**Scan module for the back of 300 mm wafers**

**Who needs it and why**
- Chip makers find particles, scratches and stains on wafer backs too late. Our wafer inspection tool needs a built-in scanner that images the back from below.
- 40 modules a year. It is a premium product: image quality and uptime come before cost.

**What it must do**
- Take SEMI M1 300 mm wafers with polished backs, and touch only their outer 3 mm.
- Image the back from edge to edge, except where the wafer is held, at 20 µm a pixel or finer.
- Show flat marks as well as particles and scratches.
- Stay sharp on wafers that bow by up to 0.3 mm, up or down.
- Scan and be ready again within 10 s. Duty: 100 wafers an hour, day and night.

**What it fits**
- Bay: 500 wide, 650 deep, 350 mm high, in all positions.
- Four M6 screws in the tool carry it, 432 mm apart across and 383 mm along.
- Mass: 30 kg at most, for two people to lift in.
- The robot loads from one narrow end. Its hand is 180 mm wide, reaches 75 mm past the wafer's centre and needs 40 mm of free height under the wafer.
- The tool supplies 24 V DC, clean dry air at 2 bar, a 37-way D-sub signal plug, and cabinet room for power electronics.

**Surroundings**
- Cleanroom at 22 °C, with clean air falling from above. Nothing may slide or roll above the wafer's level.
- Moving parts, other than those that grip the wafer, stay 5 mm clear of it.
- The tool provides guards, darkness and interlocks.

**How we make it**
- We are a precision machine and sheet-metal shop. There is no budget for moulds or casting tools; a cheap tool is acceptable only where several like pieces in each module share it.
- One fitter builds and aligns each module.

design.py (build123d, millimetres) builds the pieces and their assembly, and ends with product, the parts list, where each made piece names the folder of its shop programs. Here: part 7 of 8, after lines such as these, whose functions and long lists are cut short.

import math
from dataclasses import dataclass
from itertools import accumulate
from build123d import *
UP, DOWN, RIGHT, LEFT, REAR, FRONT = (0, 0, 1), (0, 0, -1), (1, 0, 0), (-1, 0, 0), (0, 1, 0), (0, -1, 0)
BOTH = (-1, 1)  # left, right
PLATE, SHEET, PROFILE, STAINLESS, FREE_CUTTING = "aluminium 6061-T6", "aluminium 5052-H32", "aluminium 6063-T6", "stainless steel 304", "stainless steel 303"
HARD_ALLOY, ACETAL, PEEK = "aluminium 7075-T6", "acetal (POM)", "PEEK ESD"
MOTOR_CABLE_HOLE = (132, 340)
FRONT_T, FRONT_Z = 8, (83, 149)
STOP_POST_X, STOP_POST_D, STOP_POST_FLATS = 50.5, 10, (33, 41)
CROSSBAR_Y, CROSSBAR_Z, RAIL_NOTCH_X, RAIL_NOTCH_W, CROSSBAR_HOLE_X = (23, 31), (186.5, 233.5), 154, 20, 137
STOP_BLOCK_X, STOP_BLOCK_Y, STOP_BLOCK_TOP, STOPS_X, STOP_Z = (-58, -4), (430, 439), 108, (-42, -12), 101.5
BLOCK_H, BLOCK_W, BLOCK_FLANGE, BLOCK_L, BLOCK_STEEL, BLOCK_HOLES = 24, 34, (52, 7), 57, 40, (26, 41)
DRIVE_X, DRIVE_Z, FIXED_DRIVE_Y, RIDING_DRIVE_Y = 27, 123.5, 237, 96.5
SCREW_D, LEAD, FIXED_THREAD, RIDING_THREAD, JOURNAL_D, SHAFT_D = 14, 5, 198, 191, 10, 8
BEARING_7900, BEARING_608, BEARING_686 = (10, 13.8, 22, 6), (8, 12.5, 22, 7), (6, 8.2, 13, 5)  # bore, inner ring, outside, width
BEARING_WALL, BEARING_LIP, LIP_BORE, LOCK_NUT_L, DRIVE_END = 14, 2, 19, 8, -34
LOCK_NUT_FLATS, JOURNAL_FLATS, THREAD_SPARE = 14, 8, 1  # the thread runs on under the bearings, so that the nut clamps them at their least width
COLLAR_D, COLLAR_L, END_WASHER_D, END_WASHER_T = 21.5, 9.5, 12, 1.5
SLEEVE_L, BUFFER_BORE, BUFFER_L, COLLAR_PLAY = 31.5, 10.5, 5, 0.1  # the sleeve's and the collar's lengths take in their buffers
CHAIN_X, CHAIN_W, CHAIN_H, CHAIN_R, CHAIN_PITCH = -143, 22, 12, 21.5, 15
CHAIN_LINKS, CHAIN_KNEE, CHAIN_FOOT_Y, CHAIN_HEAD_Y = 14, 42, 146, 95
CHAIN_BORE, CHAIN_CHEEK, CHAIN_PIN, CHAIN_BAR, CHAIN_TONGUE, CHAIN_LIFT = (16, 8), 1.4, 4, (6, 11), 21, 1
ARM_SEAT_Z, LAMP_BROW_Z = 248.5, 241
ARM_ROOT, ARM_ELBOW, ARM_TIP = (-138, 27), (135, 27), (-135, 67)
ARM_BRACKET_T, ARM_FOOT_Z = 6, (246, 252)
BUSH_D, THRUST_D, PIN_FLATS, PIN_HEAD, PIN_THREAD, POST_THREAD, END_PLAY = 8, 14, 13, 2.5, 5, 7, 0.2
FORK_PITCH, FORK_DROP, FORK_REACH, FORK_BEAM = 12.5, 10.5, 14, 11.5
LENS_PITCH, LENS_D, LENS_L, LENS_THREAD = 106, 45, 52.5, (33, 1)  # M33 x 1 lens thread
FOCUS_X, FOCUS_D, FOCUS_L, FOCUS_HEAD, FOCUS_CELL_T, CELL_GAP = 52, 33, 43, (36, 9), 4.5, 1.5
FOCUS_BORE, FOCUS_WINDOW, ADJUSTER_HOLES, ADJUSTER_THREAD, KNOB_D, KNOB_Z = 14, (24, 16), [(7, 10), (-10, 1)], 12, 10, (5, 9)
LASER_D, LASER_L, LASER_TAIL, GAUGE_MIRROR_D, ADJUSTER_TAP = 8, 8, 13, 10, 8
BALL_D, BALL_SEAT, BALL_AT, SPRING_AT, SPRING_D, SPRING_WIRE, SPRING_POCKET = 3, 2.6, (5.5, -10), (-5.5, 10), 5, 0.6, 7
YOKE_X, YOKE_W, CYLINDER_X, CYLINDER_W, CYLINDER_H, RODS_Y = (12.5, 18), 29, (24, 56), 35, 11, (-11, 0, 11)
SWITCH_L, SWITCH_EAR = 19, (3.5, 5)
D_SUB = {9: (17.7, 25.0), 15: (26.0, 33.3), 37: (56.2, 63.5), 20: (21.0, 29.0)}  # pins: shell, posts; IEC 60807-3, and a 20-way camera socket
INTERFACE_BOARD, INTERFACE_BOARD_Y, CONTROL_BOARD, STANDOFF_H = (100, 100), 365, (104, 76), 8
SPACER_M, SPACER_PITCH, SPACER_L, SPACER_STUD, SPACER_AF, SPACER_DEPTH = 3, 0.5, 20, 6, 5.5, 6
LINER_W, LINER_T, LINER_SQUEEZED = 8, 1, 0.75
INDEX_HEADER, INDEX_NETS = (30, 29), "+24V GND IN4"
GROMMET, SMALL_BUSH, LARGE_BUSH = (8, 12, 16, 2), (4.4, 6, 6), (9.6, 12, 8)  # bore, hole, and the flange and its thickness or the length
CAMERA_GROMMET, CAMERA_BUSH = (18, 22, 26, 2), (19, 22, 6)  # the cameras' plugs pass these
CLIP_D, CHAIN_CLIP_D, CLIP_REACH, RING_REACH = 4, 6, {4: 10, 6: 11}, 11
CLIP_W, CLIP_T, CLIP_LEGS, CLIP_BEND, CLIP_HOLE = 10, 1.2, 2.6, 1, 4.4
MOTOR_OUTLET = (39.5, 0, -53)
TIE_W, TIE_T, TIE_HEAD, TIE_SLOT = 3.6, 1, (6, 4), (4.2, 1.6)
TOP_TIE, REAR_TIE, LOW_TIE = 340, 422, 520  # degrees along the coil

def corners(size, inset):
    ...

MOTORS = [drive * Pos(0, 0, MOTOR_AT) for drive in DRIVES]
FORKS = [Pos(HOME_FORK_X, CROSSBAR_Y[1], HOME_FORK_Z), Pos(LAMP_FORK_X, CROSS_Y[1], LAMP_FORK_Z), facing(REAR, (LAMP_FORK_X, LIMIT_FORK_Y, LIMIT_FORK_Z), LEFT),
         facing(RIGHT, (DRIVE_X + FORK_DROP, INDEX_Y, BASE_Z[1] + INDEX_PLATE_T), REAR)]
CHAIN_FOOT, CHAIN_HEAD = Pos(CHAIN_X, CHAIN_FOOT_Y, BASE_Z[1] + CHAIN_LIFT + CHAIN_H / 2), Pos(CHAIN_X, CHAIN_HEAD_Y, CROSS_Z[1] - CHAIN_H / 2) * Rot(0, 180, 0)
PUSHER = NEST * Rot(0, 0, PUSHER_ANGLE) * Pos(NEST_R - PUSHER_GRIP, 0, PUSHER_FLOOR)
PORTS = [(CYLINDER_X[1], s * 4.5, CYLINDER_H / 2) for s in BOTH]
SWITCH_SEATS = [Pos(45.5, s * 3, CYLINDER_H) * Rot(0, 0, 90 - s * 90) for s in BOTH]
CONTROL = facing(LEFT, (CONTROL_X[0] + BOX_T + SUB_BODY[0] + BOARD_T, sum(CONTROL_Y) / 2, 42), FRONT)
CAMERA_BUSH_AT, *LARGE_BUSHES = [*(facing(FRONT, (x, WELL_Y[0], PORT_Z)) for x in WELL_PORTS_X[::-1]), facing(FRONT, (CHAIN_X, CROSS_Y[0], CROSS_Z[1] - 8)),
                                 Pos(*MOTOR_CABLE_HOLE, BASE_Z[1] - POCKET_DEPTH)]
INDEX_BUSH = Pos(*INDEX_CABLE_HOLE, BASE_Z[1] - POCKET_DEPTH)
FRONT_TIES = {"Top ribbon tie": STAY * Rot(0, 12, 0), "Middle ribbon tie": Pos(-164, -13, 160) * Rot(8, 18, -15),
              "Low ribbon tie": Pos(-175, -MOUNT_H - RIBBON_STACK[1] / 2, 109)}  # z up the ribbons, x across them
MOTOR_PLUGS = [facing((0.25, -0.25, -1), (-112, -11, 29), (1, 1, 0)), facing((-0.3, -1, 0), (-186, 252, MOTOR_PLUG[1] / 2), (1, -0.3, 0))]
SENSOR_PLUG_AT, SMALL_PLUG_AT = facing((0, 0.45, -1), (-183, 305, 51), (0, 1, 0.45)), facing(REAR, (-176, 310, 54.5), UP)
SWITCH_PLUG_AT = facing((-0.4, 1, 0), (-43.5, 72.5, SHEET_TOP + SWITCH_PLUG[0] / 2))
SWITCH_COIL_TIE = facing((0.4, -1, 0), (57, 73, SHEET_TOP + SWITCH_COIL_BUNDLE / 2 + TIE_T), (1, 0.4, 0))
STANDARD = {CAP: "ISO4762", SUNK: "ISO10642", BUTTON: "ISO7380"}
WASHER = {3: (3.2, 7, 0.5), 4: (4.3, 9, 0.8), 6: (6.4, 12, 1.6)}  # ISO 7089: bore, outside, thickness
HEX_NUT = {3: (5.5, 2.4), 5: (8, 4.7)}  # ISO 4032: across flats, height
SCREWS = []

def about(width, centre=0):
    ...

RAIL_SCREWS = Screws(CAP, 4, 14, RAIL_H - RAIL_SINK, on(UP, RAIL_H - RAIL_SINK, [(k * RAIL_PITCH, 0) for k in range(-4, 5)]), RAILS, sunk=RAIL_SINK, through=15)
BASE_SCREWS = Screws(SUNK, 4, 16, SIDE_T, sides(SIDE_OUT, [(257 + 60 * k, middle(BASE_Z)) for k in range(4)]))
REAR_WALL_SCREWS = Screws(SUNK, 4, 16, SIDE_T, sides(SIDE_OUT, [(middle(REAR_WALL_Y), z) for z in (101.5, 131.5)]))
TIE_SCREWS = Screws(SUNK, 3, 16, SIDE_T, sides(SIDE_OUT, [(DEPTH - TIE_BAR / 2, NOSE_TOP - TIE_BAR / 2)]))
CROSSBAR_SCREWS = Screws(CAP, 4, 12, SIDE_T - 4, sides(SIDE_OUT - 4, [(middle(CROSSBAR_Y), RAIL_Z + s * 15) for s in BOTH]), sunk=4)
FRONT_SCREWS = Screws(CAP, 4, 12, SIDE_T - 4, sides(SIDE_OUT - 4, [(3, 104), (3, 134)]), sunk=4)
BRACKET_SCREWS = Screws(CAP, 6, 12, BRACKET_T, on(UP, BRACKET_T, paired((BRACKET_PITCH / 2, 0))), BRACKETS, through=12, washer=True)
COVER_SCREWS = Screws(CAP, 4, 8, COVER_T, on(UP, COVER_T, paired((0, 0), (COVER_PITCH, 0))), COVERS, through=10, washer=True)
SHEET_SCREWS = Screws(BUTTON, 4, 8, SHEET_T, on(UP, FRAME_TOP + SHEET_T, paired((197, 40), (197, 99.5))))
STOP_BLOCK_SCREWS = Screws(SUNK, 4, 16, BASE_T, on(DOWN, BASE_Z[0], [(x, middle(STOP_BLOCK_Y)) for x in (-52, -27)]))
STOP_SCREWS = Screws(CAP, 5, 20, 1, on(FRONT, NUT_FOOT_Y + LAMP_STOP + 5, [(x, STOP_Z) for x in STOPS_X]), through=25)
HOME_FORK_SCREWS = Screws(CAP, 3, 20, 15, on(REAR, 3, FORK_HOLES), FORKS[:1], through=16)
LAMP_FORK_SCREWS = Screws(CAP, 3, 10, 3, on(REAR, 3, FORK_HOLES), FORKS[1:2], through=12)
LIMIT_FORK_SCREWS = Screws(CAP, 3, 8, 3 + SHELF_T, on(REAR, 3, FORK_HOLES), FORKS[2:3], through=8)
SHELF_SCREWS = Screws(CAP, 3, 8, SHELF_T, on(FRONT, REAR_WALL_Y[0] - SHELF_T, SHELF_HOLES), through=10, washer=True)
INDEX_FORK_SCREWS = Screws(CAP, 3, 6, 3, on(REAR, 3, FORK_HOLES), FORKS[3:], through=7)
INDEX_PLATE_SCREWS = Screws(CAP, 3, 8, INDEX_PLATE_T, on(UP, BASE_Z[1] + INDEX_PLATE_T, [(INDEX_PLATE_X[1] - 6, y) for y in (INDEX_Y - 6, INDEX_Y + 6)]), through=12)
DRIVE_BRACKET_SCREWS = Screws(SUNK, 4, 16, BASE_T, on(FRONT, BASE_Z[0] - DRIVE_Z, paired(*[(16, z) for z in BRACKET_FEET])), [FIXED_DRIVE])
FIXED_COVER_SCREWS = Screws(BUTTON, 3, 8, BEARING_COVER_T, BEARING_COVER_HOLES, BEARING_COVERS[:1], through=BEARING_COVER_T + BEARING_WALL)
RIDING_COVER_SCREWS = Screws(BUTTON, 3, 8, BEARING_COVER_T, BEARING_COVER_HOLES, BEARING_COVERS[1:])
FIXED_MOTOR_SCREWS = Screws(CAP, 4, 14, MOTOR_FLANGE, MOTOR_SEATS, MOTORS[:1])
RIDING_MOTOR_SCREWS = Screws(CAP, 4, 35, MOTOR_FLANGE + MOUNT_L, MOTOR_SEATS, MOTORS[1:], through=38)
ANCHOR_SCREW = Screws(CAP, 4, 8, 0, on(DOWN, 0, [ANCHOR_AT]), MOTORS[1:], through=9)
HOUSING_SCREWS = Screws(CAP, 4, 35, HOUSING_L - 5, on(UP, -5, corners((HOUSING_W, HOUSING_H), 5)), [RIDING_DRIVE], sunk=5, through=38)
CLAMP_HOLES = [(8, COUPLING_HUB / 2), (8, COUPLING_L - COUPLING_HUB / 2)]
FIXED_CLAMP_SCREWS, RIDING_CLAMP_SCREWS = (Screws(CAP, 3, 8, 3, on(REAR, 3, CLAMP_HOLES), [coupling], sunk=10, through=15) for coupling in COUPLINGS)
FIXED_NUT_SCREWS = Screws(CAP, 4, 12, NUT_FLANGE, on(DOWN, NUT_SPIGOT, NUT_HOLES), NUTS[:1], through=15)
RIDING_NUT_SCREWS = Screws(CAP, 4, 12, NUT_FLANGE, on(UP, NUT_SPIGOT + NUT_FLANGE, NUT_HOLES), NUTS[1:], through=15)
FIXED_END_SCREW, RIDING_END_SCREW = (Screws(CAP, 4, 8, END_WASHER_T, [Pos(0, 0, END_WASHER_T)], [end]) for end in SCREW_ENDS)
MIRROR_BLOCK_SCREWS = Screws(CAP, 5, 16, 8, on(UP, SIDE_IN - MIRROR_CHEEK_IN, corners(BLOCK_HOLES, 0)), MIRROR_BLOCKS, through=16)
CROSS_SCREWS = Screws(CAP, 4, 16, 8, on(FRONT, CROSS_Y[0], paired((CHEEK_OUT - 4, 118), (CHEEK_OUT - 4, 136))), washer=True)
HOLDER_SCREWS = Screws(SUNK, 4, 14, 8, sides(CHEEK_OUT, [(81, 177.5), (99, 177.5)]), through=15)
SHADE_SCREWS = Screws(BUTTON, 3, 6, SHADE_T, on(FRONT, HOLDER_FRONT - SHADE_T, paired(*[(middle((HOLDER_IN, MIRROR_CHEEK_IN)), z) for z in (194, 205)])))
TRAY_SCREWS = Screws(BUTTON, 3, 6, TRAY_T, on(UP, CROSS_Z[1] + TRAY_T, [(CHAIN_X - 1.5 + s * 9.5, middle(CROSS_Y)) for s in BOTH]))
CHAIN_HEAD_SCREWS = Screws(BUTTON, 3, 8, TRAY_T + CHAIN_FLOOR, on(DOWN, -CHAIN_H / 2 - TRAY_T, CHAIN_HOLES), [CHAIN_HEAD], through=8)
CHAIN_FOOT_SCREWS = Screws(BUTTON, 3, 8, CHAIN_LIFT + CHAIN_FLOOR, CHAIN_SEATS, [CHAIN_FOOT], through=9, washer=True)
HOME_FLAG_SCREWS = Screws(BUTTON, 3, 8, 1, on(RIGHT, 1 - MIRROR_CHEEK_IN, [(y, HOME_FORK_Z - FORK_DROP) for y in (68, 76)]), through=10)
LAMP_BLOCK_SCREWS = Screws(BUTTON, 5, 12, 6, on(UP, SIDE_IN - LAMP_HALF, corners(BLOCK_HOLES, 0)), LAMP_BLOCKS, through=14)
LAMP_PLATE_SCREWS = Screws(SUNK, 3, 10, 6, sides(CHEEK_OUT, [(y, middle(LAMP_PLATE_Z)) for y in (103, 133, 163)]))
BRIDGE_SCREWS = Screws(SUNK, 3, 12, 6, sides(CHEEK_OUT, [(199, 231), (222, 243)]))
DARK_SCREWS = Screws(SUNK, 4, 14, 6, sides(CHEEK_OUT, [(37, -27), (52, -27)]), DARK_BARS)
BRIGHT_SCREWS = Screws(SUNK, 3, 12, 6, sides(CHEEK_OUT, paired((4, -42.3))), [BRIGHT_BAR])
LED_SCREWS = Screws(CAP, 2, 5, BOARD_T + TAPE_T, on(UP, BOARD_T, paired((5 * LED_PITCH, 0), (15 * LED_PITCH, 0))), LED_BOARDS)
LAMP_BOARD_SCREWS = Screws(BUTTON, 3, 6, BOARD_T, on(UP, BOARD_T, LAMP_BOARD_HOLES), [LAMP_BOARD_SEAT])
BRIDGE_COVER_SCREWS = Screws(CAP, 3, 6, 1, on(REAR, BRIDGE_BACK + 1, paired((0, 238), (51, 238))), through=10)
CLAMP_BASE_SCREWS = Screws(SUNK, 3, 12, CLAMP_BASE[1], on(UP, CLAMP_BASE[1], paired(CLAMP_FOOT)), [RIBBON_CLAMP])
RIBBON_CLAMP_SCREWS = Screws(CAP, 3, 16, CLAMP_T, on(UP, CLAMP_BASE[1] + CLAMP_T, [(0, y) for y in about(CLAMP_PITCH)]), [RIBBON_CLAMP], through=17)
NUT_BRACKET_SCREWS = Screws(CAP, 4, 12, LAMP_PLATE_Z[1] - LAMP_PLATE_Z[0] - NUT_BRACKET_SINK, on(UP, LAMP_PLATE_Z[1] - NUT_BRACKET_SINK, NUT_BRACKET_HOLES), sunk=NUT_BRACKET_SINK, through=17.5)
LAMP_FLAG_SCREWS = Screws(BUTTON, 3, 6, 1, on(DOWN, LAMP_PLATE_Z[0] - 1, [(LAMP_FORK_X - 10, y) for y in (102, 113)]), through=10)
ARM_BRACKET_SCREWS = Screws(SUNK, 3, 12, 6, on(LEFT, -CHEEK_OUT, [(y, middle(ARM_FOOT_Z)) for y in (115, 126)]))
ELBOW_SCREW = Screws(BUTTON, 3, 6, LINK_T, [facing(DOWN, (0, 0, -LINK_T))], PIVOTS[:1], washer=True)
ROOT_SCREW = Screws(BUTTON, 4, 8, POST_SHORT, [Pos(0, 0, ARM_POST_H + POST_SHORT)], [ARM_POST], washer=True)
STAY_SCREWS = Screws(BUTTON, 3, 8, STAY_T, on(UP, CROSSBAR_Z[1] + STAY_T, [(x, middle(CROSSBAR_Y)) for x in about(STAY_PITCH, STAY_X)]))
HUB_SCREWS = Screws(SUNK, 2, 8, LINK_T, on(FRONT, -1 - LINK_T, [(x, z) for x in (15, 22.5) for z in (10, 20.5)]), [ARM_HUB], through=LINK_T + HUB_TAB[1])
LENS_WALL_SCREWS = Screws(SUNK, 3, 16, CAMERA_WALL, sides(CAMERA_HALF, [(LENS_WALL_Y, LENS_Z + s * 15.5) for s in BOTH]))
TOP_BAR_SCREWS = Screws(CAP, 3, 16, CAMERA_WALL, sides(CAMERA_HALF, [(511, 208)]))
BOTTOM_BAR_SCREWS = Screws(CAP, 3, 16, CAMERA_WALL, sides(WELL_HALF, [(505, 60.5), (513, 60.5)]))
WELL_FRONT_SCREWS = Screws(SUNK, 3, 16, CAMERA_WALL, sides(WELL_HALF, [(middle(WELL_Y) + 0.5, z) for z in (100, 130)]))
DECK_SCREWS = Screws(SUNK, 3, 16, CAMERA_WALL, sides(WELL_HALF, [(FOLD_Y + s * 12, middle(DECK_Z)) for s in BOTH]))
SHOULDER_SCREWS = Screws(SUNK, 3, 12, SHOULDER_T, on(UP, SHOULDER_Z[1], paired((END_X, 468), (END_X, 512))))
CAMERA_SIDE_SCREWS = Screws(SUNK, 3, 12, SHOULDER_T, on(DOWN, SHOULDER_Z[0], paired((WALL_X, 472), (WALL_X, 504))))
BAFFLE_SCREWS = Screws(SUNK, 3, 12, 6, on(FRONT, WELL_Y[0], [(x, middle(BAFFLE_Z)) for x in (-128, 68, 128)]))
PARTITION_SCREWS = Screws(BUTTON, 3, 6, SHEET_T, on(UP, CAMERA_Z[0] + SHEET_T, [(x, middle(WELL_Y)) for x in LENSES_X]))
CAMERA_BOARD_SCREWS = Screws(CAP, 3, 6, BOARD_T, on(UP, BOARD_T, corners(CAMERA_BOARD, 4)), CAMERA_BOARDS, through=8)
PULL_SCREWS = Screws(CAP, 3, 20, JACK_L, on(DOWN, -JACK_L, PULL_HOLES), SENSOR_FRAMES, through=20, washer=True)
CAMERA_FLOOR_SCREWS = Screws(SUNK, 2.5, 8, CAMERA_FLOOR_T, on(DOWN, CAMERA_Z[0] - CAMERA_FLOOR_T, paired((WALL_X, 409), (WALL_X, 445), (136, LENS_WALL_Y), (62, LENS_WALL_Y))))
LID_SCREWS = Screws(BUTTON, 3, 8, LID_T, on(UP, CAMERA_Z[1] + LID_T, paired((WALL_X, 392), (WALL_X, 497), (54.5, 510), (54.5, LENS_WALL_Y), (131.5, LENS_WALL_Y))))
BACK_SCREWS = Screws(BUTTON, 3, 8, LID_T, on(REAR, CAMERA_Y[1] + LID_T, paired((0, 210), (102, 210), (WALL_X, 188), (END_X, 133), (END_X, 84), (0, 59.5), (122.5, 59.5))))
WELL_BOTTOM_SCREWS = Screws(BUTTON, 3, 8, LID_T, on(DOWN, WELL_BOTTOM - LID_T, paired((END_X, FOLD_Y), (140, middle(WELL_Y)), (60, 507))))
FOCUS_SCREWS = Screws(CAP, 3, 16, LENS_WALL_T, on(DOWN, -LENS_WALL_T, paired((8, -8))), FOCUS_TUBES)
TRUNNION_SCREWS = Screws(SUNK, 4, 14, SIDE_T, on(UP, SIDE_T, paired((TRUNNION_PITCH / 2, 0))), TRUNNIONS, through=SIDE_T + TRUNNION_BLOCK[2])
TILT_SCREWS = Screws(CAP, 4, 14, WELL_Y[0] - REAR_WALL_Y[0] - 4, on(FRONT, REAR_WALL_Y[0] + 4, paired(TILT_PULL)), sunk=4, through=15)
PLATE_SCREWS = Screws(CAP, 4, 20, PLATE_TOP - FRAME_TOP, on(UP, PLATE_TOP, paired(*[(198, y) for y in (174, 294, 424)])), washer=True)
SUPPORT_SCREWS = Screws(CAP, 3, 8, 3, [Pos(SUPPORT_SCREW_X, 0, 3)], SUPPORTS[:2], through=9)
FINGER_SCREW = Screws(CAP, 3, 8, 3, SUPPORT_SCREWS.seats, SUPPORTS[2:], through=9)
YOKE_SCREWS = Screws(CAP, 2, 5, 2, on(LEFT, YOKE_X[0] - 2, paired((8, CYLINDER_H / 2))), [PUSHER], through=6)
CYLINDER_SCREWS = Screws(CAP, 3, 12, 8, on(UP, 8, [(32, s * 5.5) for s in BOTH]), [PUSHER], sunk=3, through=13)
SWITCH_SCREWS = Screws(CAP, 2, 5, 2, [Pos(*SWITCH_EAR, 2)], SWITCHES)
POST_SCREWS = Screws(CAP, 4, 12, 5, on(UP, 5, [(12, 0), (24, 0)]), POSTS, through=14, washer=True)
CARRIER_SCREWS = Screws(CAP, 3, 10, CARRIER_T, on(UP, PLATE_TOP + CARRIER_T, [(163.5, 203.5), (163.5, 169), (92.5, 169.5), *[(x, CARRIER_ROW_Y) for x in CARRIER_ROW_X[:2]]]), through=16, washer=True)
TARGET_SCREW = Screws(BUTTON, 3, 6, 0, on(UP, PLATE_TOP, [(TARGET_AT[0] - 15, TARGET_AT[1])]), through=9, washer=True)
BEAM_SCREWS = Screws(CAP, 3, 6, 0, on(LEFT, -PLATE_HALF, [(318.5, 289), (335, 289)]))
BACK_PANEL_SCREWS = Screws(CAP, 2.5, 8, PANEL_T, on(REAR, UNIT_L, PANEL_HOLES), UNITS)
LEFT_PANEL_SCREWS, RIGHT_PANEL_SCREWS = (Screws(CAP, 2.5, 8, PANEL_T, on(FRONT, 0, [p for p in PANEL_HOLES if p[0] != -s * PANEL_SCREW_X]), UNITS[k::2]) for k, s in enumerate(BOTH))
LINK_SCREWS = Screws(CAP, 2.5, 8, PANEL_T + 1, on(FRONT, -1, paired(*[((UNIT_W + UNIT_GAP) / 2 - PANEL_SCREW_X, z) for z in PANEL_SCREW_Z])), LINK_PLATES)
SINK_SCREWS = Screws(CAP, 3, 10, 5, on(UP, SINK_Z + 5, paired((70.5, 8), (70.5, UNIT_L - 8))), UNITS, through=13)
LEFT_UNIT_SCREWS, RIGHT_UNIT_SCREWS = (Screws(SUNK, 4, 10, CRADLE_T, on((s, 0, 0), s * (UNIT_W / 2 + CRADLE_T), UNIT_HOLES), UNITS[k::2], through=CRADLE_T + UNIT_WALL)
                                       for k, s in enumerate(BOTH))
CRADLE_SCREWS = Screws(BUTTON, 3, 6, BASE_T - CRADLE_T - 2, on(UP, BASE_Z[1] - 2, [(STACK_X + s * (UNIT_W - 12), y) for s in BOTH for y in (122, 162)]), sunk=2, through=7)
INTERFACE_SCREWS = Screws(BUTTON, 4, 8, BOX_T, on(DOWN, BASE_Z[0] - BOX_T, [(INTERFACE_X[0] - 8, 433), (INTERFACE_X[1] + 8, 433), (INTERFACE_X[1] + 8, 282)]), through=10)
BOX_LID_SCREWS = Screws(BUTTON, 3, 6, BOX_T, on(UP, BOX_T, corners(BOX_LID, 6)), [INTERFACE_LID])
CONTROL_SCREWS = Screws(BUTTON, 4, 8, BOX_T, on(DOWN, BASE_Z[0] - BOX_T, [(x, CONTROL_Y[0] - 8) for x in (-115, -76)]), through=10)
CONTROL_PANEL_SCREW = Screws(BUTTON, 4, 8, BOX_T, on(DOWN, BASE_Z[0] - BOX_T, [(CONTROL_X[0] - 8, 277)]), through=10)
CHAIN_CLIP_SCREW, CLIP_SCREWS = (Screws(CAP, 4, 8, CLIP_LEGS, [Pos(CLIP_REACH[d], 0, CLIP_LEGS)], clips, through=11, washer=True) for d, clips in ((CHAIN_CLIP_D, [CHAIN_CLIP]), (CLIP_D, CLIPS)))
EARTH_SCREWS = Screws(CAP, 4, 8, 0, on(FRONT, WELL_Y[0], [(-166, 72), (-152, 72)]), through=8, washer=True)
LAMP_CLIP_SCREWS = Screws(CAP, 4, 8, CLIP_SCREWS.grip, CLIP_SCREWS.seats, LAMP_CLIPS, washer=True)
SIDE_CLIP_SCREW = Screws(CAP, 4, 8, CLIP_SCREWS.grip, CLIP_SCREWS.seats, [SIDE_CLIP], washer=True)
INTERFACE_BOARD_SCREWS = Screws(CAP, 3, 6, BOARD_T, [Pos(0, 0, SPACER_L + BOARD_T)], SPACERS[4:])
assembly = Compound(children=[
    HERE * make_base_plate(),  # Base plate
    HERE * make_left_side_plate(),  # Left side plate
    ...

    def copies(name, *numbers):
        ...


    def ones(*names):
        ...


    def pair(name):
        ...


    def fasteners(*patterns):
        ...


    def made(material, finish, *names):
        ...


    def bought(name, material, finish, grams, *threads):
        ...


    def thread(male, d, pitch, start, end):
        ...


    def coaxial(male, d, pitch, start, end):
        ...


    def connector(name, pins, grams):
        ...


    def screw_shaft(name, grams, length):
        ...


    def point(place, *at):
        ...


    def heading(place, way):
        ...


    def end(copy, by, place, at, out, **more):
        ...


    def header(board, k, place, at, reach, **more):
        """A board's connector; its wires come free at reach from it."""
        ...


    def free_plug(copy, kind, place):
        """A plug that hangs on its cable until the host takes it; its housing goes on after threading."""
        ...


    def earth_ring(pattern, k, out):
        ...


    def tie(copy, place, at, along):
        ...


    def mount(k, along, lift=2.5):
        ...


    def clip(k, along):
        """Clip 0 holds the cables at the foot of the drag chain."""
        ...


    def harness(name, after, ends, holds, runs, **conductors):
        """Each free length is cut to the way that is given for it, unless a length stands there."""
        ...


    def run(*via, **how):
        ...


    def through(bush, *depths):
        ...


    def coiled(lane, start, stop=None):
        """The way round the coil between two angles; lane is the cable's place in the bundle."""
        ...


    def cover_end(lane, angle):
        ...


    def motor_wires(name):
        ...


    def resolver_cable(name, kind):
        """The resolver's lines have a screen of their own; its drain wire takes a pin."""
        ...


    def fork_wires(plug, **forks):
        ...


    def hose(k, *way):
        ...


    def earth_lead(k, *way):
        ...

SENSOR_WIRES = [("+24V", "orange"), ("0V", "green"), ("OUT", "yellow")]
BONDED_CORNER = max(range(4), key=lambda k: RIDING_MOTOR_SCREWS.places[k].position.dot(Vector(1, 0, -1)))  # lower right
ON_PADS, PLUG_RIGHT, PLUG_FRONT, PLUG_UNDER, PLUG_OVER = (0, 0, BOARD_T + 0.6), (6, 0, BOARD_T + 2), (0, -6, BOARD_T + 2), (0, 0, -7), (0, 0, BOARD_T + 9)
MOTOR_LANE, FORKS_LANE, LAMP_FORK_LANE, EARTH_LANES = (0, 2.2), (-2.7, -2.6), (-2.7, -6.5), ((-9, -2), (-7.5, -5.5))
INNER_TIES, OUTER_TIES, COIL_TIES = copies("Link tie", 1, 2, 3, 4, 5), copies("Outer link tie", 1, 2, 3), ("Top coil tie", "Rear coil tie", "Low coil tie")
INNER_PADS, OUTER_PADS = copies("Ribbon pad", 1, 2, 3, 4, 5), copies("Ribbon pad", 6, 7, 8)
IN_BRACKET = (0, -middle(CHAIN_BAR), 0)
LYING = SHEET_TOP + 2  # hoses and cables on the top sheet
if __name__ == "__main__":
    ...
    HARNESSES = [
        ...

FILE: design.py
        harness("Index fork", "Small cable bush-4",
                {"fork": end("Fork sensor-4", "solder", FORKS[3], (0, 1.5, -FORK_DROP - 3.5), DOWN, row=REAR), "card": header("Control board-1", 6, CONTROL, INDEX_HEADER, PLUG_UNDER, fitted_in_place=True)},
                {"rib": clip(3, FRONT)},
                [run("fork", "rib", (-40, 260, 95), (-65, 257, 95), (-88, 256, 99), *through(INDEX_BUSH, 2, -8), (-93, 253, 67), (-76, 257, 63), (-74, 275, 68), (-92, 274, 69), "card")],
                cables=[{"kind": "black 3x0.14 cable", "d": 3.6, "from": "fork", "to": "card",
                         "cores": [[net, str(n), str(n), colour, 0.03] for n, (net, (_, colour)) in enumerate(zip(INDEX_NETS.split(), SENSOR_WIRES), 1)]}]),
        harness("Riding motor", "Small sensor plug-1",
                {"motor": end("Motor-2", "mould", MOTORS[1], MOTOR_OUTLET, RIGHT), "plug": free_plug("Motor plug-1", "Mini-Fit 2x5", MOTOR_PLUGS[0]),
                 "lamp": end("Fork sensor-2", "solder", FORKS[1], (-9.75, 1.5, -4), LEFT, row=UP), "input": free_plug("Small sensor plug-1", "KK 3", SMALL_PLUG_AT)},
                {"plate": mount(2, LEFT), "top": tie("Chain head-1", CHAIN_HEAD, IN_BRACKET, REAR), "heel": tie("Chain foot-1", CHAIN_FOOT, IN_BRACKET, REAR), "foot": clip(0, REAR),
                 "right": mount(6, LEFT, 1.2), "left": mount(7, LEFT, 1.2), "mouth": {"at": [CHAIN_X, 76, 142], "along": REAR}, "bare": cover_end(LAMP_FORK_LANE, 0)},
                [run("motor", (-78, -12, DRIVE_Z), (-76, 20, 124), (-77, 41, 126), "plate", (-124, 42, 135), (-139, 43, 140), *through(LARGE_BUSHES[1], -4), "mouth", "top", cover="braid"),
                 run("top", CHAIN_LINKS * CHAIN_PITCH + sum(CHAIN_BAR), "heel", cover="braid", chain=True), run("heel", "foot", cover="braid"),
                 run("foot", (CHAIN_X, 80, 96), (-142, 52, 93), (-136, 28, 74), (-120, 0, 52), "plug", cover="braid"),
                 run("lamp", "right", (46, 66, 145), (27, 65, 147.5), (-27, 65, 148), (-52, 65, 148), (-68, 67, 141), "left", (-120, 67, 140), (-136, 68, 141), "mouth", dressed=True),
                 run("foot", (-147, 92, 95), (-160, 85, 89), (-171, 100, 79), (-168, 170, 80), (-156, 213, 76), *coiled(LAMP_FORK_LANE, -15), "bare", cover="sleeve", dressed=True),
                 run("bare", *coiled(LAMP_FORK_LANE, 15, 375), (-166, 281, 72), (-174, 293, 65), (-176, 301, 57), "input", dressed=True)],
                cables=resolver_cable("M2", "robot cable"), wires=motor_wires("M2") + fork_wires("input", lamp="AWG26 {} flex")),
        harness("Fixed motor", "Motor plug-2", {"motor": end("Motor-1", "mould", MOTORS[0], MOTOR_OUTLET, RIGHT), "plug": free_plug("Motor plug-2", "Mini-Fit 2x5", MOTOR_PLUGS[1])},
                {"land": mount(3, REAR), "under": mount(18, LEFT), "coil": mount(4, LEFT), "bare": cover_end(MOTOR_LANE, 825)},
                [run("motor", (95, 352, 122), (123, 344, 110), *through(LARGE_BUSHES[2], 3, -8), (MOTOR_CABLE_HOLE[0], 325, 64), (MOTOR_CABLE_HOLE[0], 304, 73), "land", (124, 252, 77), (90, 232, 77), "under", (-60, 219, 77),
                     "coil", (-141, 210, 73), (-152, 221, 65), *coiled(MOTOR_LANE, -15, 810), "bare", cover="sleeve", dressed=True),
                 run("bare", *coiled(MOTOR_LANE, 840, 870), (-175, 267, 8), "plug", dressed=True)], cables=resolver_cable("M1", "cable"), wires=motor_wires("M1")),
        harness("Forks", "Sensor plug-1",
                {"home": end("Fork sensor-1", "solder", FORKS[0], (-9.75, 1.5, -4), LEFT, row=UP), "limit": end("Fork sensor-3", "solder", FORKS[2], (9.75, 1.5, 0), RIGHT, row=UP),
                 "plug": free_plug("Sensor plug-1", "KK 6", SENSOR_PLUG_AT)},
                {"wall": mount(5, FRONT, 1.5), "corner": clip(1, FRONT), "side": clip(2, FRONT), "front": clip(4, REAR),
                 "bare": {"at": [-163, 35, 222], "along": DOWN}, "join": {"at": [-180, 95, 72], "along": REAR}},
                [run("limit", (66, 443, 138), "wall", (56, 443, 104), (35, 445, 96.5), (-10, 445.5, 96), (-80, 445, 96), "corner", (-178, 425, 97), (-179, 350, 96), "side", (-179, 200, 96), (-180, 130, 96.5), (-180, 95, 97), (-180, 80, 84), "join",
                     cover="grey sleeve", dressed=True),
                 run("home", (-166, 28, 214), (-175, 19, 220), (-179, 19, 232), (-176, 27, 238), (-167, 35, 232), "bare", dressed=True),
                 run("bare", (-163, 35, 196), (-170, 32, 183), (-183, 22, 179), (-189, 16, 162), "front", (-189, 17, 96), (-187, 30, 78), (-183, 60, 73), "join", cover="sleeve", dressed=True),
                 run("join", (-176, 170, 73), (-159, 210, 70), *coiled(FORKS_LANE, -15, 375), (-168, 277, 67), (-179, 289, 66), (-183, 300, 61), "plug", cover="sleeve", dressed=True)],
                wires=fork_wires("plug", home="AWG22 {}", limit="AWG22 {}")),
        harness("Motor bond", "Motor plug-1", {"mount": earth_ring(ANCHOR_SCREW, 0, (1, -0.4, 0)), "motor": earth_ring(RIDING_MOTOR_SCREWS, BONDED_CORNER, (0.4, -0.6, 0.2))}, {},
                [run("mount", (-45, 15, 156), (-48, -8, 155.5), (-44, -25, 155.5), (-25, -27, 155.5), (-8, -27, 155.5), (2, -26, 149), (5.2, -23, 138), (5, -12, 119), (4.8, 4, 107), "motor", dressed=True)],
                wires=[["FG", "mount.1", "motor.1", "0.5 mm2 grey"]]),
        earth_lead(1, (-184, 445, 75), (-182, 408, 76), (-178, 380, 71), (-169, 331, 69), (-169, 308, 64), *coiled(EARTH_LANES[0], REAR_TIE), (-172, 292, 43), (-172, 272, 30)),
        earth_lead(2, (-176, 448, 66), (-178, 408, 72), (-174, 380, 67), (-164, 331, 66), (-166, 311, 62), *coiled(EARTH_LANES[1], REAR_TIE), (-174, 299, 40), (-175, 287, 22), (-173, 267, 15)),
        hose(1, (34, 96, 293), (20, 62, LYING), (-8, 35, LYING), (-57, 20, LYING)),
        hose(2, (44, 82, 291), (24, 49, LYING), (-10, 27, LYING), (-52, 13, LYING)),
        harness("Grip switches", "Switch plug-1",
                {**{name: end(f"Cylinder switch-{k}", "mould", PUSHER, SWITCH_SEATS[k - 1].position + (SWITCH_L / 2, 0, 2), RIGHT) for k, name in enumerate(("open", "shut"), 1)},
                 "plug": end("Switch plug-1", "mould", SWITCH_PLUG_AT, (0, 0, 0), DOWN)},
                {"join": {"at": [48, 92, 296], "along": (0.4, -1, -0.3)}, "tag": {"at": [3.5, 11, 289], "along": (-1, 0.3, 0.1)}, "past": {"at": [-18.5, 22.5, 293], "along": (-1, 0.8, 0)},
                 "boot": {"at": point(SWITCH_PLUG_AT, 0, 0, -28), "along": heading(SWITCH_PLUG_AT, UP)}},
                [run("open", "join"), run("shut", "join"),
                 run("join", *through(SWITCH_COIL_TIE * Pos(-2.7, -1.5), 0), (80, 60, 289), (113, 82, 289), (90, 106, 289), (62, 94, 290), *through(SWITCH_COIL_TIE * Pos(2.7, -1.5), 0),
                     (82, 66, 291), (104, 86, 293), (82, 105, 296), (59, 94, 298), *through(SWITCH_COIL_TIE * Pos(0, 3.1), 0), (51, 55, 293), (30, 22, 289), "tag", dressed=True),
                 run("tag", "past", cover="white shrink", dressed=True), run("past", "boot", dressed=True), run("boot", "plug", cover="shrink", dressed=True)],
                cables=[{"kind": "grey 3x0.08 cable", "d": 2.5, "from": name, "to": "plug",
                         "cores": [["+24V", "1", "1", "brown", 0.01], ["0V", "3", "3", "blue", 0.01], [name.upper(), "4", pin, "black", 0.01]]} for name, pin in (("open", "4"), ("shut", "2"))]),
    ]

    BLACK = "black anodised"
    MOTOR = "closed-loop stepper motor 60 x 64 with resolver, 1.2 N m, 2.5 A, for a 24 V driver"
    GUIDE = "profile rail and carriage 15, low flanged, 520 long, two carriages, 9.1 kN"
    FIXED_SET, RIDING_SET = (f"ball screw and nut {SCREW_D} x {LEAD}, thread {length} long, 5 kN" for length in (FIXED_THREAD, RIDING_THREAD))
    THRUST_BEARING = "sealed angular contact ball bearing 7900, 10 x 22 x 6, 25 degrees, matched in pairs for light preload, 1.4 kN axial"
    CYLINDER = "guided air cylinder, bore 6, stroke 5, double acting"
    PUSH = tuple(round(v, 4) for v in PUSHER.x_axis.direction)
    THRUST = round(0.4 * 2 * math.pi * 0.9 / (LEAD / 1000), -1)  # a third of the holding torque, through the screw
    LINKS = range(1, CHAIN_LINKS + 1)
    INNER_RINGS = copies("Fixed bearing inner ring", 1, 2, 3, 4)
    THREADS = {  # where two made pieces screw together
        "Front plate": [thread(False, 6, 1, (STOP_POST_X, FRONT_T, DRIVE_Z), (STOP_POST_X, 0, DRIVE_Z))],
        "Stop block": [thread(False, 5, 0.8, (x, STOP_BLOCK_Y[0], STOP_Z), (x, STOP_BLOCK_Y[1], STOP_Z)) for x in STOPS_X],
        "Stop post": [coaxial(True, 6, 1, 0, -FRONT_T)],
        "Crossbar": [thread(False, 4, 0.7, (*ARM_ROOT, CROSSBAR_Z[1]), (*ARM_ROOT, CROSSBAR_Z[1] - POST_THREAD - 1.5))],
        "Arm post": [coaxial(True, 4, 0.7, 0, -POST_THREAD)],
        "Arm bracket": [thread(False, 4, 0.7, (*ARM_TIP, ARM_SEAT_Z), (*ARM_TIP, ARM_SEAT_Z - ARM_BRACKET_T))],
        "Pivot pin": [coaxial(True, 4, 0.7, 0, -PIN_THREAD)],
        "Adjuster": [coaxial(True, 3, 0.5, 0, -ADJUSTER_THREAD)],
        **{name: [thread(False, 3, 0.5, (s * x, y, FOCUS_L), (s * x, y, FOCUS_L - ADJUSTER_TAP)) for x, y in ADJUSTER_HOLES] for s, name in zip(BOTH, ("Laser tube", "Focus tube"))},
    }

    product = {
        "name": "Wafer backside inspection scan module",
        "yearly": 40,
        "part_of": "wafer inspection tool",
        "pieces": {
            **made(PLATE, BLACK, "Base plate", "Left side plate", "Right side plate", "Rear wall", "Front plate", "Crossbar", "Stop block", "Mount bracket",
                   "Drive bracket", "Motor mount", "Bearing housing", "Nut bracket", "Cross plate", "Left mirror cheek", "Right mirror cheek", "Mirror holder",
                   "Lamp plate", "Left lamp cheek", "Right lamp cheek", "Lamp bridge", "Dark field bar", "Bright field bar",
                   "Lens wall", "Left camera side", "Right camera side", "Left well end", "Right well end", "Well front", "Top bar", "Bottom bar", "Sensor deck", "Baffle",
                   "Sensor frame", "Laser tube", "Focus tube", "Focus cell", "Wafer plate", "Target ring", "Bearing cover", "Left shoulder", "Right shoulder", "Arm bracket", "Arm hub",
                   "Clamp base", "Ribbon clamp"),
            **made(PLATE, "aluminium", "Finger holder", "Target carrier"),
            **made(SHEET, BLACK, "Top sheet", "Side cover", "Fork tab", "Home flag", "Mirror shade", "Index disc", "Index plate", "Camera floor", "Camera lid", "Camera back", "Channel wall", "Ribbon stay"),
            **made(SHEET, "aluminium", "Bridge cover", "Inner link", "Outer link", "Well bottom", "Front panel", "Back panel", "Lamp flag", "Fork bracket"),
            **made(PROFILE, "aluminium", "Controller case", "Heat sink"),
            **made(STAINLESS, "stainless steel", "Tie bar", "Chain tray", "Block shim", "Link plate", "Interface tray", "Interface panel", "Interface side", "Interface lid", "Control tray", "Control panel", "Control back"),
            **made(FREE_CUTTING, "stainless steel", "Stop post", "End washer", "Arm spacer", "Tilt spacer", "Pivot pin", "Elbow pin", "Left trunnion block", "Right trunnion block"),
            **made(HARD_ALLOY, BLACK, "Arm post"),
            **made("steel DC01", "black paint", "Cradle"),
            **made("brass C360", "brass", "Adjuster"),
            **made("spring steel", "bright steel", "Cell spring"),
            **made(ACETAL, "black plastic", "Stop sleeve", "End collar", "Ribbon drum"),
            **made(ACETAL, "white plastic", "Pivot bush", "Thrust washer"),
            **made("acrylic", "white plastic", "Diffuser"),
            **made(PEEK, "#38383a plastic", "Wafer support", "Guide post"),
            **made("FR4", "green plastic", "Controller board", "Interface board", "Control board"),
            **made("FR4", "black plastic", "LED board", "Lamp board", "Camera board"),
            "Guide rail": bought(GUIDE, "bearing steel", "ground steel", 620),
            "Guide block": bought(GUIDE, "bearing steel", "grey steel", 200, *[thread(False, 5, 0.8, (*at, BLOCK_H), (*at, BLOCK_H - BLOCK_FLANGE[1])) for at in corners(BLOCK_HOLES, 0)]),
            "Motor": bought(MOTOR, "laminated steel", "#181a1f paint", 820),
            "Motor shaft": bought(MOTOR, "stainless steel 303", "ground steel", 30),
            "Coupling": bought("bellows coupling 2 N m, 25 x 32, bore 8", "aluminium hubs, stainless steel bellows", "blackened steel", 30, *[thread(False, 3, 0.5, (x, -0.5, z), (x, -8, z)) for x, z in CLAMP_HOLES]),
            "Fixed ball screw": screw_shaft(FIXED_SET, 260, FIXED_THREAD + SLEEVE_L + BEARING_608[3]),
            "Riding ball screw": screw_shaft(RIDING_SET, 220, RIDING_THREAD + COLLAR_L),
            "Mirror ball nut": bought(FIXED_SET, "bearing steel", "grey steel", 95),
            "Lamp ball nut": bought(RIDING_SET, "bearing steel", "grey steel", 95),
            "Lock nut": bought(f"self-locking precision lock nut M10 x 1, hexagon {LOCK_NUT_FLATS} across flats", "steel", "blackened steel", 5, coaxial(False, JOURNAL_D, 1, 0, LOCK_NUT_L)),
            "Fixed bearing inner ring": bought(THRUST_BEARING, "bearing steel", "ground steel", 3),
            "Fixed bearing outer ring": bought(THRUST_BEARING, "bearing steel", "ground steel", 6),
            "Arm bearing inner ring": {"bought": "BEARING 686"},
            "Arm bearing outer ring": {"bought": "BEARING 686"},
            "End buffer": bought(f"polyurethane buffer ring {BUFFER_BORE} x {COLLAR_D} x {BUFFER_L}, 80 Shore A", "rubber PU", "black rubber", 1.7),
            "Bracket buffer": bought("polyurethane buffer ring 16 x 28 x 4, 80 Shore A", "rubber PU", "black rubber", 2),
            "Housing buffer": bought("polyurethane buffer 8 x 5, 90 Shore A", "rubber PU", "black rubber", 0.3),
            "Floating bearing inner ring": {"bought": "BEARING 608"},
            "Floating bearing outer ring": {"bought": "BEARING 608"},
            **{name: bought(f"drag chain 8 x 16 inside, R 21.5, {CHAIN_LINKS} links of {CHAIN_PITCH}, with end brackets", "pa6 glass filled", "black plastic", 1.8) for name in ("Chain foot", "Chain link", "Chain head")},
            "Fork sensor": bought("slotted optical sensor, slot 5, PNP 24 V 30 mA, with solder pins", "PBT", "black plastic", 3),
            "Scan mirror": bought("front-surface mirror 314 x 16 x 3", "glass", "chrome", 38),
            "Roof mirror": bought("front-surface mirror 322 x 32 x 6", "glass", "chrome", 155),
            "Fold mirror": bought("front-surface mirror 305.6 x 30 x 6", "glass", "chrome", 138),
            "Rod lens": bought("glass rod lens 10 x 336", "glass", "clear", 60),
            "Lens": bought("scanner lens f 139, 1:5.6, with its stop fixed at 1:8, M33 x 1", "aluminium and glass", "black paint", 230, coaxial(True, *LENS_THREAD, 0, -8)),
            "Line sensor": bought("CCD line sensor, 7500 pixels of 10 um, odd and even outputs of 20 MHz, 12 V 1 W", "ceramic", "grey plastic", 14),
            "Focus laser": bought("laser diode module 8 x 21, 650 nm, class 1, 5 V 0.2 W, with solder pins", "brass", "nickel", 5),
            "Focus receiver": bought("position-sensing photodiode module 8 x 21, 5 V 0.1 W", "brass", "blackened steel", 5),
            "Gauge mirror": bought("rod mirror 45 degrees, 10 x 38", "glass", "chrome", 6.5),
            "Cylinder": bought(CYLINDER, "aluminium", "aluminium", 28, *[thread(False, 3, 0.5, at, (at[0] - 4, *at[1:])) for at in PORTS],
                               *[thread(False, 2, 0.4, *[(seat * Pos(*SWITCH_EAR, z)).position for z in (0, -3.6)]) for seat in SWITCH_SEATS]),
            "Cylinder yoke": bought(CYLINDER, "aluminium", "aluminium", 9, *[thread(False, 2, 0.4, (YOKE_X[0], y, CYLINDER_H / 2), (YOKE_X[1], y, CYLINDER_H / 2)) for y in about(16)]),
            "Cylinder switch": bought("magnetic cylinder switch with mounting ear, PNP 24 V 10 mA, with cable", "PA6", "black plastic", 2),
            "Hose barb": bought("push-in fitting M3 for hose 3", "brass", "nickel", 1, coaxial(True, 3, 0.5, 0, -3)),
            "Reference target": bought("white ceramic reference target 17.5 x 2", "ceramic", "white plastic", 2),
            "Tie mount": bought("self-adhesive cable tie mount 19.5 x 19.5", "PA6", "white plastic", 1),
            **{name: {**bought(f"nylon P-clip {d} mm, {CLIP_W} wide, M4, {colour}", "PA6", f"{colour} plastic", 0.6), "flexible": True}
               for name, d, colour in (("Cable clip", CLIP_D, "white"), ("Chain clip", CHAIN_CLIP_D, "white"), ("Lamp clip", CLIP_D, "black"))},
            **{f"{name} cable bush": bought(f"nylon push-in cable bush with barbs for a {hole} mm hole, bore {bore}, {length} long", "PA6", "black plastic", 0.3)
               for name, (bore, hole, length) in (("Small", SMALL_BUSH), ("Large", LARGE_BUSH), ("Camera", CAMERA_BUSH))},
            "Grommet": {**bought("rubber grommet for a 12 mm hole, 12 x 8, 1 mm panel", "rubber", "black rubber", 0.9), "flexible": True},
            "Camera grommet": {**bought("rubber grommet for a 22 mm hole, 22 x 18, 1 mm panel", "rubber", "black rubber", 1.5), "flexible": True},
            "Power transistor": bought("N-channel MOSFET QM6006D, TO-252, 60 V, run at 1 W", "epoxy and copper", "black plastic", 0.3),
            "Gap pad": bought("soft self-adhesive thermal pad 8 x 60 x 2.5, 3 W/mK, 30 Shore 00", "silicone", "grey plastic", 3.2),
            "Thermal tape": bought("insulating thermal tape 316 x 10 x 0.2, 1.5 W/mK", "polyimide", "white plastic", 1),
            "Mirror pad": bought("self-adhesive silicone pad 2.5 x 20 x 1.2, 40 Shore A", "silicone", "black rubber", 0.07),
            "Board spacer": bought("male-female hexagon standoff M3 x 20 + 6, 5.5 across flats, brass", "brass", "nickel", 4.45,
                                   coaxial(True, SPACER_M, SPACER_PITCH, -1.5 * SPACER_PITCH, -SPACER_STUD), coaxial(False, SPACER_M, SPACER_PITCH, SPACER_L, SPACER_L - SPACER_DEPTH)),
            "Ribbon liner": {**bought(f"self-fusing silicone tape {LINER_W} x {LINER_T}, 50 long", "silicone", "black rubber", 0.45), "flexible": True},
            "Ribbon pad": bought("self-adhesive silicone pad 8 x 20 x 4, 40 Shore A", "silicone", "black rubber", 0.7),
            "Motor plug": bought("crimp plug 2 x 5, pitch 4.2, 9 A", "PA6", "white plastic", 4),
            **{name: bought(f"crimp plug 1 x {ways}, pitch 2.54, 3 A", "PA6", "white plastic", ways / 6) for name, ways in (("Sensor plug", 6), ("Small sensor plug", 3))},
            **{name: {**bought(f"nylon cable tie {TIE_W} x 140, {colour}", "PA6", f"{colour} plastic", 0.5), "flexible": True}
               for colour, names in (("black", ("Link tie", "Outer link tie", "Switch cable tie", *FRONT_TIES)), ("red", COIL_TIES)) for name in names},
            "Ring terminal": bought("insulated crimp ring terminal M5, 2.5 mm2", "copper", "tin", 1.5),
            "Switch plug": bought("subminiature round plug, 4 pins, 30 V 3 A", "brass", "nickel", 10),
            "Lamp connector": {**connector("D-sub 15 male board connector, low right-angle", 15, 9), "inside": "gold"},
            **{f"{name} connector": {**connector("D-sub 9 male board connector, low right-angle", 9, 7), "inside": "gold"} for name in ("Supply", "Thermistor")},
            "Camera socket": connector("miniature ribbon board socket, 20-way, right-angle", 20, 7),
            "Host socket": connector("D-sub 37 female board connector, straight", 37, 18),
            "Sensor socket": connector("D-sub 15 female board connector, straight", 15, 9),
            "Power socket": bought("board power socket 2 x 3, pitch 3, straight, 24 V 5 A", "PA6", "white plastic", 2),
            "Jack post": bought("jack post 4-40 UNC, hexagon 4.75 x 5", "brass", "nickel", 1, coaxial(True, 2.85, 0.635, 0, -5), coaxial(False, 2.85, 0.635, 5, 1)),
            **{name: bought(f"D-sub {pins} female plug in a low metal hood, with locking screws", "zinc", "nickel", grams, *[thread(True, 2.85, 0.635, (x, 0, 0), (x, 0, -3)) for x in about(D_SUB[pins][1])])
               for name, pins, grams in (("Lamp plug", 15, 22), ("Thermistor plug", 9, 16))},
            "Plug label": bought("self-adhesive label 16 x 5", "PET", "white plastic", 0.02),
            "Rating plate": bought("self-adhesive foil label 102 x 56", "PET", "#b9bdc6 plastic", 1.5),
            "Part label": bought("self-adhesive label 43 x 12", "PET", "#f58a24 plastic", 0.1),
            "Serial label": bought("self-adhesive label 34 x 12", "PET", "white plastic", 0.1),
            "Warning label": bought("self-adhesive label 72 x 35", "PET", "white plastic", 0.7),
            "Copper label": bought("self-adhesive label 51 x 13", "PET", "#c9524c plastic", 0.2),
            "Motor label": bought("self-adhesive round label 50", "PET", "#dfe0a6 plastic", 0.5),
            "Lens label": bought("self-adhesive label 13 x 12", "PET", "white plastic", 0.04),
            "Standoff": {"bought": f"STANDOFF M3x{STANDOFF_H}"},
            **{f"Set screw M4x{length}": {"bought": f"ISO4026 M4x{length}", "finish": "stainless steel"} for length in (5, 12, 16)},
            "Pivot ball": {"bought": f"BALL {BALL_D}"},
            **{f"Dowel {size}": {"bought": f"ISO2338 {size}"} for size in ("3x6", "3x10", "3x12", "4x12", "4x16")},
            **{f"Nut M{d}": {"bought": f"ISO4032 M{d}", "finish": "stainless steel"} for d in HEX_NUT},
            **{f"Washer M{d}": {"bought": f"ISO7089 M{d}", "finish": "stainless steel"} for d in WASHER},

            **{s.name: {"bought": f"{STANDARD[s.kind]} M{s.d}x{s.length}", "finish": "blackened steel" if s is LAMP_PLATE_SCREWS else "stainless steel"} for s in SCREWS},
        },
        "bodies": {
            "frame": ["Base plate-1"],
            "mirror carriage": [
                *ones("Cross plate", "Chain tray", "Chain head", "Home flag", "Mirror shade", "Motor mount", "Bearing housing", "Mirror ball nut"), *pair("mirror cheek"), "Motor-2", "Motor label-2", "Bearing cover-2", "Fork sensor-2",
                *copies("Housing buffer", 1, 2), *copies("Mirror pad", 1, 2, 3, 4), *copies("Tie mount", 2, 6, 7), "Large cable bush-2", *copies("Nut M3", 3, 4),
                *copies("Guide block", 1, 2), *copies("Mirror holder", 1, 2), *copies("Roof mirror", 1, 2), *copies("Fixed bearing outer ring", 3, 4),
                *fasteners(MIRROR_BLOCK_SCREWS, CROSS_SCREWS, HOLDER_SCREWS, SHADE_SCREWS, TRAY_SCREWS, CHAIN_HEAD_SCREWS, HOME_FLAG_SCREWS, RIDING_MOTOR_SCREWS, ANCHOR_SCREW, HOUSING_SCREWS,
                           RIDING_COVER_SCREWS, FIXED_NUT_SCREWS, LAMP_FORK_SCREWS)],
            "lamp carriage": [
                *ones("Lamp plate", "Lamp bridge", "Bridge cover", "Scan mirror", "Bright field bar", "Diffuser", "Lamp board", "Lamp flag", "Nut bracket", "Lamp ball nut", "Arm bracket", "Block shim"), *pair("lamp cheek"),
                *copies("Guide block", 3, 4), *copies("Dark field bar", 1, 2), *copies("LED board", 1, 2, 3), *copies("Thermal tape", 1, 2, 3), *copies("Rod lens", 1, 2), "Pivot pin-1", "Thrust washer-2",
                *ones("Clamp base", "Ribbon clamp", "Ribbon liner"), *copies("Small cable bush", 1, 2, 3), *copies("Lamp clip", 1, 2), *copies("Tie mount", 8, 9),
                *fasteners(LAMP_BLOCK_SCREWS, LAMP_PLATE_SCREWS, BRIDGE_SCREWS, DARK_SCREWS, BRIGHT_SCREWS, LED_SCREWS, BRIDGE_COVER_SCREWS, NUT_BRACKET_SCREWS,
                           LAMP_FLAG_SCREWS, LAMP_BOARD_SCREWS, CLAMP_BASE_SCREWS, RIBBON_CLAMP_SCREWS, LAMP_CLIP_SCREWS, ARM_BRACKET_SCREWS, RIDING_NUT_SCREWS)],
            "fixed spindle": [*ones("Fixed ball screw", "Motor shaft", "Coupling", "Index disc", "Lock nut", "Stop sleeve", "End buffer", "End washer", "Floating bearing inner ring"), *INNER_RINGS[:2], *fasteners(FIXED_END_SCREW, FIXED_CLAMP_SCREWS)],
            "riding spindle": [*ones("Riding ball screw", "End collar"), "Motor shaft-2", "Coupling-2", "Lock nut-2", "End buffer-2", "End washer-2", *INNER_RINGS[2:], *fasteners(RIDING_END_SCREW, RIDING_CLAMP_SCREWS)],
            "inner link": [*ones("Inner link", "Arm hub", "Elbow pin", "Ribbon drum", "Thrust washer"), *copies("Arm bearing outer ring", 1, 2), *INNER_TIES, *INNER_PADS, *fasteners(ELBOW_SCREW, HUB_SCREWS)],
            "outer link": ["Outer link-1", *copies("Pivot bush", 1, 2), *OUTER_TIES, *OUTER_PADS],
            "pusher": [*ones("Cylinder yoke", "Finger holder"), "Wafer support-3", *fasteners(FINGER_SCREW, YOKE_SCREWS)],
            **{f"chain link {k}": [f"Chain link-{k}"] for k in LINKS},
        },
        "joins": [
            *[[f"Coupling-{k}", shaft, "clamp"] for k, screw in ((1, "Fixed ball screw-1"), (2, "Riding ball screw-1")) for shaft in (screw, f"Motor shaft-{k}")],
            *[[f"Fixed bearing outer ring-{k}", "Drive bracket-1" if k < 3 else "Bearing housing-1", "press"] for k in (1, 2, 3, 4)],
            *[[f"Pivot bush-{k}", "Outer link-1", "press"] for k in (1, 2)], *[[f"Arm bearing outer ring-{k}", "Arm hub-1", "press"] for k in (1, 2)],
            *[[f"Dowel 3x6-{k + 1}", pair("side plate")[k // 2], "press"] for k in range(4)],
            *[[f"Dowel 3x12-{k}", "Lens wall-1", "press"] for k in (1, 2)],
            *[[f"Dowel 3x10-{k + 1}", (ones("Base plate", "Base plate", "Drive bracket") + pair("side plate"))[k // 2], "press"] for k in range(10)],
            # Long glass is glued at its left end only; the other end slides as the aluminium warms up.
            *[[f"Roof mirror-{k}", "Mirror holder-1", "glue"] for k in (1, 2)], ["Fold mirror-1", "Left camera side-1", "glue"],
            *[[f"Rod lens-{k}", "Left lamp cheek-1", "glue"] for k in (1, 2)],
            *[[f"Mirror pad-{k + 1}", ["Roof mirror-1", "Roof mirror-2", "Fold mirror-1"][k // 2], "glue"] for k in range(6)],
            ["Scan mirror-1", "Lamp bridge-1", "glue"], ["Reference target-1", "Target ring-1", "glue"],
            ["Diffuser-1", "Bright field bar-1", "glue"],  # two dabs of silicone at its middle; the ends slide in the rebate
            *[[f"Thermal tape-{k}", f"LED board-{k}", "glue"] for k in (1, 2, 3)],
            *[[module, "Lens wall-1", "glue"] for module in ones("Focus laser", "Focus receiver")],
            *[[f"Gauge mirror-{k}", f"Focus cell-{k}", "glue"] for k in (1, 2)], ["Pivot ball-1", "Laser tube-1", "glue"], ["Pivot ball-2", "Focus tube-1", "glue"],
            *[[f"Line sensor-{k}", f"Camera board-{k}", "solder"] for k in (1, 2, 3)],
            *[[f"Dowel {size}-{k}", seat, "press"] for size, name in (("4x12", "side plate"), ("4x16", "well end")) for k, seat in enumerate(pair(name), 1)],
            *[[f"{name} connector-{k}", f"Controller board-{k}", "solder"] for name in ("Lamp", "Supply", "Thermistor") for k in (1, 2, 3, 4)],
            *[[f"Power transistor-{k + 1}", f"{name}-{k // 4 + 1}", how] for k in range(16) for name, how in (("Controller board", "solder"), ("Gap pad", "glue"))],
            *[[f"Camera socket-{k}", f"Interface board-{k}", "solder"] for k in (1, 2, 3)],
            *[[socket, "Control board-1", "solder"] for socket in ones("Host socket", "Sensor socket", "Power socket")],
            *[[f"Standoff-{k + 1}", ones("Interface tray", "Interface side")[k // 4], "press"] for k in range(8)],
            *[[wall, "Interface tray-1", "weld"] for wall in ones("Interface panel", "Interface side")],  # the boxes' walls are spot welded by their feet
            *[[wall, "Control tray-1", "weld"] for wall in ones("Control panel", "Control back")],
            ["Index disc-1", "Coupling-1", "glue"],
            ["Bracket buffer-1", "Drive bracket-1", "glue"],
            *[[f"Housing buffer-{k}", "Bearing housing-1", "glue"] for k in (1, 2)],
            *[[f"Small cable bush-{k}", "Right lamp cheek-1" if k < 4 else "Base plate-1", "press"] for k in (1, 2, 3, 4)],
            *[[f"Large cable bush-{k}", wall, "press"] for k, wall in enumerate(ones("Well front", "Cross plate", "Base plate"), 1)], ["Camera cable bush-1", "Well front-1", "press"],
            *[[name, "Inner link-1", "tie"] for name in INNER_TIES], *[[name, "Outer link-1", "tie"] for name in OUTER_TIES],
            ["Top coil tie-1", "Tie mount-19", "tie"], ["Top ribbon tie-1", "Ribbon stay-1", "tie"], ["Low ribbon tie-1", "Tie mount-22", "tie"],
            *[[f"Tie mount-{k}", face, "glue"] for k, face in enumerate(ones(
                "Top sheet", "Cross plate", "Base plate", "Base plate", "Rear wall", *[name for name in ("Cross plate", "Right lamp cheek", "Camera floor", "Well front", "Sensor deck") for _ in BOTH],
                *["Base plate"] * 6, "Front plate", "Well front", "Well front", "Base plate"), 1)],
            *[[name, "Inner link-1", "glue"] for name in INNER_PADS], *[[name, "Outer link-1", "glue"] for name in OUTER_PADS],
            *[[label, "Front plate-1", "glue"] for label in ones("Rating plate", "Part label", "Serial label")], *[[f"Plug label-{k}", f"Lamp plug-{k}", "glue"] for k in (1, 2, 3)],
            ["Copper label-1", "Top sheet-1", "glue"], ["Copper label-2", "Wafer plate-1", "glue"], *[[f"Motor label-{k}", f"Motor-{k}", "glue"] for k in (1, 2)],
            *[[f"Lens label-{k}", f"Lens-{k + 1}", "glue"] for k in (1, 2)],
            *[[f"Warning label-{k}", face, "glue"] for k, face in enumerate(ones("Crossbar", "Side cover", "Left side plate", "Top sheet", "Top sheet", "Top sheet"), 1)],
        ],
